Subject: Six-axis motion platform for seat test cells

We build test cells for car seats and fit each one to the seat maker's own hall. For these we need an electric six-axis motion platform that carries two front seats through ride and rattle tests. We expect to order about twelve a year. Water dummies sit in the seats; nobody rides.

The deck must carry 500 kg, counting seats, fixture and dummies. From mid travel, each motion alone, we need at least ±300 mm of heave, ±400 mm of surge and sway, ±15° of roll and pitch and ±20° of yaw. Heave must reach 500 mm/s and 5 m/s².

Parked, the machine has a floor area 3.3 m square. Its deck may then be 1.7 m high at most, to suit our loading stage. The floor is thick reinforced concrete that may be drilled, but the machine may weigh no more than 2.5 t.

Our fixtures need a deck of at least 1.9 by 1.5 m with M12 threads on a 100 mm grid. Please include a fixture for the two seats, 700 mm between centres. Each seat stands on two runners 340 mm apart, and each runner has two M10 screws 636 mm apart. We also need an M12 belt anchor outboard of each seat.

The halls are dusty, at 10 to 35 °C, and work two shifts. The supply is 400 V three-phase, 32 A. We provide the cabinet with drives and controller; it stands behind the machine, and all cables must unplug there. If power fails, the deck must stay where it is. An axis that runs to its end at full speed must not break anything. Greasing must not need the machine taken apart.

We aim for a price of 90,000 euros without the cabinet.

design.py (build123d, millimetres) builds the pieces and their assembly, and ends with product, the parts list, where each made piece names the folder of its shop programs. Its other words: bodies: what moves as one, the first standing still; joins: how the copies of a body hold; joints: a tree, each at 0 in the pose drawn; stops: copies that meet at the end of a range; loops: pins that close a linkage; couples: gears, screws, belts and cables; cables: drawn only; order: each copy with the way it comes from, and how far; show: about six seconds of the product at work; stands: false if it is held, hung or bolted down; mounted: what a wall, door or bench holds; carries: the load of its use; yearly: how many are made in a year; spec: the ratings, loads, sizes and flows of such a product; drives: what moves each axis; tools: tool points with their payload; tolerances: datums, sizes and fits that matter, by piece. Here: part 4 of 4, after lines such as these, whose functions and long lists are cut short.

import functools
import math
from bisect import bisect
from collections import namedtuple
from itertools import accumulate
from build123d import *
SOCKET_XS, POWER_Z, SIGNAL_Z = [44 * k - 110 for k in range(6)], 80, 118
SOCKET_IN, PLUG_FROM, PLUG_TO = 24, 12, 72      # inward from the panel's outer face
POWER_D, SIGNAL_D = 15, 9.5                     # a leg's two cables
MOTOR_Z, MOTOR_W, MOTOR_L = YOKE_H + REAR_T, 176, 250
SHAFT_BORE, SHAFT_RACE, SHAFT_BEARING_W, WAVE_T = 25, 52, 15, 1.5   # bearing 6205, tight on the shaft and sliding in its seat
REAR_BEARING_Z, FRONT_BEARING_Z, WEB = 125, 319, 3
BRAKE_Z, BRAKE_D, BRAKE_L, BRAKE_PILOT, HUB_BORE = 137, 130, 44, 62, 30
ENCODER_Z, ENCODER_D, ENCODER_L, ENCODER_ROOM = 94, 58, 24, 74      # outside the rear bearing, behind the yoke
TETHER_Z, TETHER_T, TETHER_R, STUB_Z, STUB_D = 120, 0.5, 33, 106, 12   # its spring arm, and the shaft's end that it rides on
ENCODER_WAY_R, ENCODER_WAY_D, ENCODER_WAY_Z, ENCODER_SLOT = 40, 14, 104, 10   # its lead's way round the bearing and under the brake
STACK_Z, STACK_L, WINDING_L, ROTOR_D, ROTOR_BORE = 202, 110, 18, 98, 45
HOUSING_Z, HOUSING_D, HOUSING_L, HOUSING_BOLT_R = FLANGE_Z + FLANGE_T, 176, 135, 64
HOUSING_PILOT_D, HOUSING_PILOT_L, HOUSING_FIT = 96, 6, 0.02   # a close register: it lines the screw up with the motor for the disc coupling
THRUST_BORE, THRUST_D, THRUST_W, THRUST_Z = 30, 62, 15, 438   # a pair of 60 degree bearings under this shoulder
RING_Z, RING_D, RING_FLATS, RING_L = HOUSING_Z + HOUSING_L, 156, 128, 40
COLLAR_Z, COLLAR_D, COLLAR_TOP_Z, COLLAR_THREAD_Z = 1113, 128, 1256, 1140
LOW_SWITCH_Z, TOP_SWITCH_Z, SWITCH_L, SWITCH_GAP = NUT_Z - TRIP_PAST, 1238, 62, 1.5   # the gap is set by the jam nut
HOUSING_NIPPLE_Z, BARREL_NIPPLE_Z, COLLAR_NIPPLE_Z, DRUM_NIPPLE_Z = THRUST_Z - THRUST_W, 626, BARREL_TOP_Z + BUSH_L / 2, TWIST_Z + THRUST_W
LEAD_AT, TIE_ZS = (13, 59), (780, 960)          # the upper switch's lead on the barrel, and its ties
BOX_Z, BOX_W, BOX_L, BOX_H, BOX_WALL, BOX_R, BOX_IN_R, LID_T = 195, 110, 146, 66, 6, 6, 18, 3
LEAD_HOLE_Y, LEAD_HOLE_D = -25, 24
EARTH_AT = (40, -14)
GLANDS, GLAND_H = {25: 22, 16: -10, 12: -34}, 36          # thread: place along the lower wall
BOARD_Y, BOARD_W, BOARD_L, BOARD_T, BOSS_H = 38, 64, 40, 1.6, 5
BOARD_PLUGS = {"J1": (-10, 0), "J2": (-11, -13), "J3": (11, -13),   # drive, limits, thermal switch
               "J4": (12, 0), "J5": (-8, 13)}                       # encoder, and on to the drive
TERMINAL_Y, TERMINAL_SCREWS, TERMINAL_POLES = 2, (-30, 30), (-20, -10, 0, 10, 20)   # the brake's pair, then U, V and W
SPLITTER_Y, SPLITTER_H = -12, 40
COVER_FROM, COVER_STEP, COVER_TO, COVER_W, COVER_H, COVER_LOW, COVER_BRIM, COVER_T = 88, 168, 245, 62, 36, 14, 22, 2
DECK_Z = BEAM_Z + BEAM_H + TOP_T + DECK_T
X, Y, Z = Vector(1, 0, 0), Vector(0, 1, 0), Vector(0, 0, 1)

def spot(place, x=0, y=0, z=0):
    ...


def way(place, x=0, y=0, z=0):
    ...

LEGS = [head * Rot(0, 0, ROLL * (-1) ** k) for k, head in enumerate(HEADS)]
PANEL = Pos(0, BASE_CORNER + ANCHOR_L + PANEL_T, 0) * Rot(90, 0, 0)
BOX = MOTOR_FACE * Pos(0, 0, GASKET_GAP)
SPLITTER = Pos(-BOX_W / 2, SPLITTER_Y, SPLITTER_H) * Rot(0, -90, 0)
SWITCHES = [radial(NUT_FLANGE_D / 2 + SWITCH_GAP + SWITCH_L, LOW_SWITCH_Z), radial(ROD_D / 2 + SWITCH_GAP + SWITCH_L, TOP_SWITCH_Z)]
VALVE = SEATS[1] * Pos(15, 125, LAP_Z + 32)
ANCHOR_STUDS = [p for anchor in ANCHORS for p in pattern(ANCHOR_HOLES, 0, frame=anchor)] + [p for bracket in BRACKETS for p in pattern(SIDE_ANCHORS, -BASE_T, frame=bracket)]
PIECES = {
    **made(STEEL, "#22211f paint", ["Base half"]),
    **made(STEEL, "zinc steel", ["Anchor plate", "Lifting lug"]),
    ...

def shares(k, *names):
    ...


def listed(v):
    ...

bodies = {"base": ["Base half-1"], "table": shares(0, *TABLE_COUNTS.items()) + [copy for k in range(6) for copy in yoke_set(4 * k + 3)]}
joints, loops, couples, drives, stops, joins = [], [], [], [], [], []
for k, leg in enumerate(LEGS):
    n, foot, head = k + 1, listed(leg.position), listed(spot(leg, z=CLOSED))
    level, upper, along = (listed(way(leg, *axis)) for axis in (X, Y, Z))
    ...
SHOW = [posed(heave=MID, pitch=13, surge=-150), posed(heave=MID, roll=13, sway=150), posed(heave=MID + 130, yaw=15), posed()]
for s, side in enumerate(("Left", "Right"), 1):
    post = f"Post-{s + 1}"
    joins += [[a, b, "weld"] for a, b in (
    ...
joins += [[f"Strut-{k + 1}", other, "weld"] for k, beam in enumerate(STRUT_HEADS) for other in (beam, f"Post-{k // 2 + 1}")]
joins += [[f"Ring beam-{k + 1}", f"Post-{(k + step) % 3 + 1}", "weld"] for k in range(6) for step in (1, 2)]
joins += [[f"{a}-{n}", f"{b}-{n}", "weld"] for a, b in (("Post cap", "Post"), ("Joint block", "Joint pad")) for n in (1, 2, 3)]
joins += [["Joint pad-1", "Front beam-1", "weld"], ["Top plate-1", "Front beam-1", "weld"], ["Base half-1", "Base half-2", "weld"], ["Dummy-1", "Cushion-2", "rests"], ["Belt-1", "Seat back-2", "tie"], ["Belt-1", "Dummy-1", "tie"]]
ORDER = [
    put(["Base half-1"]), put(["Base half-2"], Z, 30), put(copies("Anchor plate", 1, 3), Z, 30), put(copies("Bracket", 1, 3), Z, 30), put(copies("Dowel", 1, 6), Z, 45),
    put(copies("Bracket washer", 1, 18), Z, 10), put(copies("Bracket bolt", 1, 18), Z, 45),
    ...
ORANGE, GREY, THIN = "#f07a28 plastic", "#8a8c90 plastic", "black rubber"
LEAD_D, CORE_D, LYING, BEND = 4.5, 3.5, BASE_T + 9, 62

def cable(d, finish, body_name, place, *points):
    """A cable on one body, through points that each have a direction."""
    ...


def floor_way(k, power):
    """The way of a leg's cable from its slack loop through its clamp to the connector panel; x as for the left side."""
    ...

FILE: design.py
def leg_cable(k, power):
    side = -1 if k in (1, 2, 3) else 1
    d, gland, height = (POWER_D, 25, POWER_Z) if power else (SIGNAL_D, 16, SIGNAL_Z)
    box, socket_x = LEGS[k] * BOX, SOCKET_XS[(0, 5, 4, 2, 3, 1)[k]]
    bow, tier = math.copysign(1, socket_x), height + (d + 1) * (1 - abs(socket_x) // 44)
    points = [spot(box, GLANDS[gland], -58, GLAND_H), spot(box, GLANDS[gland], -125, GLAND_H), *[Vector(side * x, y, z) for x, y, z in floor_way(k, power)],
              Vector(bow * 250, 1405, tier), spot(PANEL, socket_x + bow * BEND, tier, PLUG_TO + BEND),
              spot(PANEL, socket_x + bow * BEND * (1 - math.sqrt(0.5)), (tier + height) / 2, PLUG_TO + BEND * math.sqrt(0.5)), *[spot(PANEL, socket_x, height, z) for z in (PLUG_TO, PLUG_TO - 20)]]
    ways = [way(box, y=-1)] * 2 + [(b - here) / (b - here).length ** 2 + (here - a) / (here - a).length ** 2 for a, here, b in zip(points[1:], points[2:], points[3:-1])] + [Y, Y]
    ways[-4] = -bow * X
    return {"d": d, "finish": ORANGE if power else GREY,
            "through": [[f"cylinder {k + 1}" if i < 2 else "base", listed(p), listed(w.normalized())] for i, (p, w) in enumerate(zip(points, ways))]}


def into_motor(x, y, *rest):
    """Down the grommet, so far off its middle, and on to points in the leg's own axes; all as seen from the box."""
    inside = [(tuple(spot(BOX.inverse(), *p)), tuple(way(BOX.inverse(), *heading))) for p, heading in rest]
    return [((x, LEAD_HOLE_Y + y, BOX_WALL + 2), -Z), ((x, LEAD_HOLE_Y + y, -7), -Z), *inside]


cables = [leg_cable(k, power) for k in range(6) for power in (True, False)]
for k, leg in enumerate(LEGS):
    name, box, top = f"cylinder {k + 1}", leg * BOX, MOTOR_W / 2
    low, high, splitter = *(switch.position.Y + 18 for switch in SWITCHES), (BOX * SPLITTER).position.Y
    plugs, ends = -BOX_W / 2 - 8, {ref: (x, BOARD_Y + y, BOX_WALL + BOSS_H + BOARD_T + 8) for ref, (x, y) in BOARD_PLUGS.items()}
    power, signal, winding = ((GLANDS[25], -58, GLAND_H), Y), ((GLANDS[16], -58, GLAND_H), Y), STACK_Z - WINDING_L
    cables += [
        cable(LEAD_D, THIN, name, leg, ((0, high, TOP_SWITCH_Z - 24), -Z), ((0, high + 20, TOP_SWITCH_Z - 70), -Z), ((4, high - 4, TOP_SWITCH_Z - 96), -Y), ((10, 72, COLLAR_Z), (0, -0.4, -1)), ((*LEAD_AT, COLLAR_Z - 60), -Z),
              ((*LEAD_AT, BARREL_NIPPLE_Z + 40), -Z), ((18, 96, RING_Z), (0, 0.3, -1)), ((14, top + 22, BOX_Z + COVER_TO), -Z), ((14, top + 22, BOX_Z + COVER_FROM + 20), -Z),
              ((44, top + 26, BOX_Z + COVER_FROM - 6), X), ((-plugs, splitter - 8.5, BOX_Z + SPLITTER_Y + 58), -Z)),
        cable(LEAD_D, THIN, name, leg, ((0, low, LOW_SWITCH_Z - 24), -Z), ((0, top + 26, BOX_Z + COVER_TO), (0, -0.2, -1)), ((0, top + 26, BOX_Z + COVER_FROM + 20), -Z),
              ((22, top + 28, BOX_Z + COVER_FROM - 8), X), ((50, top + 42, BOX_Z + COVER_FROM - 8), X), ((-plugs, splitter + 8.5, BOX_Z + SPLITTER_Y + 58), -Z)),
        cable(LEAD_D, THIN, name, box, ((plugs, SPLITTER_Y - 60, SPLITTER_H), -Y), ((plugs, -100, SPLITTER_H), -Y), (((plugs + GLANDS[12]) / 2, -116, GLAND_H + 2), X), ((GLANDS[12], -100, GLAND_H), Y),
              ((GLANDS[12], -55, GLAND_H), Y), ((-30, 2, GLAND_H + 8), Y), (ends["J2"], -Z)),
        cable(CORE_D, "#9ac820 plastic", name, box, power, ((33, -44, 22), (1, 1, -2)), ((EARTH_AT[0], EARTH_AT[1] - 16, BOX_WALL + 2.6), Y)),
        *[cable(4, GREY, name, box, signal, ((x, 0, 56), Y), (ends[ref], -Z)) for ref, x in (("J1", -15), ("J5", -10))],
        *[cable(CORE_D if x >= 0 else 2.5, THIN, name, box, power, ((x, -16, 46), Y), ((x, TERMINAL_Y, BOX_WALL + 22), -Z)) for x in TERMINAL_POLES],
        *[cable(CORE_D, THIN, name, box, ((x, TERMINAL_Y - 10, 22), -Y), *into_motor(0.4 * x - 4, 4, ((4 - 0.4 * x, 69, winding), Z))) for x in TERMINAL_POLES[2:]],
        *[cable(2, THIN, name, box, ((x, TERMINAL_Y - 10, 22), -Y), *into_motor(0.25 * x - 2, -3, ((2 - 0.25 * x, BRAKE_D / 2, BRAKE_Z + 18), (0, -1, -1)))) for x in TERMINAL_POLES[:2]],
        cable(3, THIN, name, box, (ends["J3"], Z), ((6, TERMINAL_Y, 52), -Y), *into_motor(7, 0, ((-12, 69, winding), Z))),
        cable(4, GREY, name, box, (ends["J4"], Z), ((14, TERMINAL_Y, 58), -Y),
              *into_motor(1, -5, ((0, 71, BRAKE_Z + 6), -Z), ((0, 60, BRAKE_Z - 4), -Y), ((0, 52, BRAKE_Z - 4), -Y), ((0, ENCODER_WAY_R, TETHER_Z), -Z), ((0, ENCODER_D / 2, ENCODER_WAY_Z + 4), -Y)))]
cables.append(cable(16, "#c8b888 plastic", "table", VALVE, ((0, -45, 0), -Y), ((-90, -128, -18), (-1, -0.4, -0.6)), ((-195, -150, -150), (-0.4, 0, -1)), ((-222, -150, -265), -Z)))   # the dummy's drain hose

# The two halves of the register between motor and screw, each true to its own bearing seat.
joint_face, register_z, coaxial = [0, HOUSING_D / 2 - 10, HOUSING_Z], HOUSING_Z - HOUSING_PILOT_L / 2, 0.03
register = [0, (HOUSING_PILOT_D - HOUSING_FIT) / 2, register_z]
tolerances = {
    "Motor flange": {"datums": [joint_face, [0, SHAFT_RACE / 2, FRONT_BEARING_Z + SHAFT_BEARING_W / 2]],
                     "features": [{"at": [0, HOUSING_PILOT_D / 2, register_z], "size": "H7", "position": coaxial}]},
    "Bearing housing": {"datums": [joint_face, register],
                        "features": [{"at": register, "size": "h6"}, {"at": [0, THRUST_D / 2, THRUST_Z - THRUST_W / 2], "position": coaxial}]},
}

product = {
    "name": "Six-axis electric motion platform with two car seats",
    "yearly": 12,
    "pieces": PIECES,
    "bodies": bodies,
    "joins": joins,
    "tolerances": tolerances,
    "joints": joints,
    "loops": loops,
    "couples": couples,
    "stops": stops,
    "drives": drives,
    "tools": [{"on": "Centre deck-1", "at": [0, 0, DECK_Z], "payload_kg": 500}],
    "cables": cables,
    "order": ORDER,
    "show": [{"move": move, "seconds": 1.5} for move in SHOW],
    "carries": [{"on": ["Centre deck-1"], "newtons": 5000}],
    "stands": False,
    "mounted": shares(0, ("Base half", 2), ("Anchor plate", 3), ("Anchor stud", len(ANCHOR_STUDS))),
    "spec": {"grams": 2050000, "volts": 400},
}
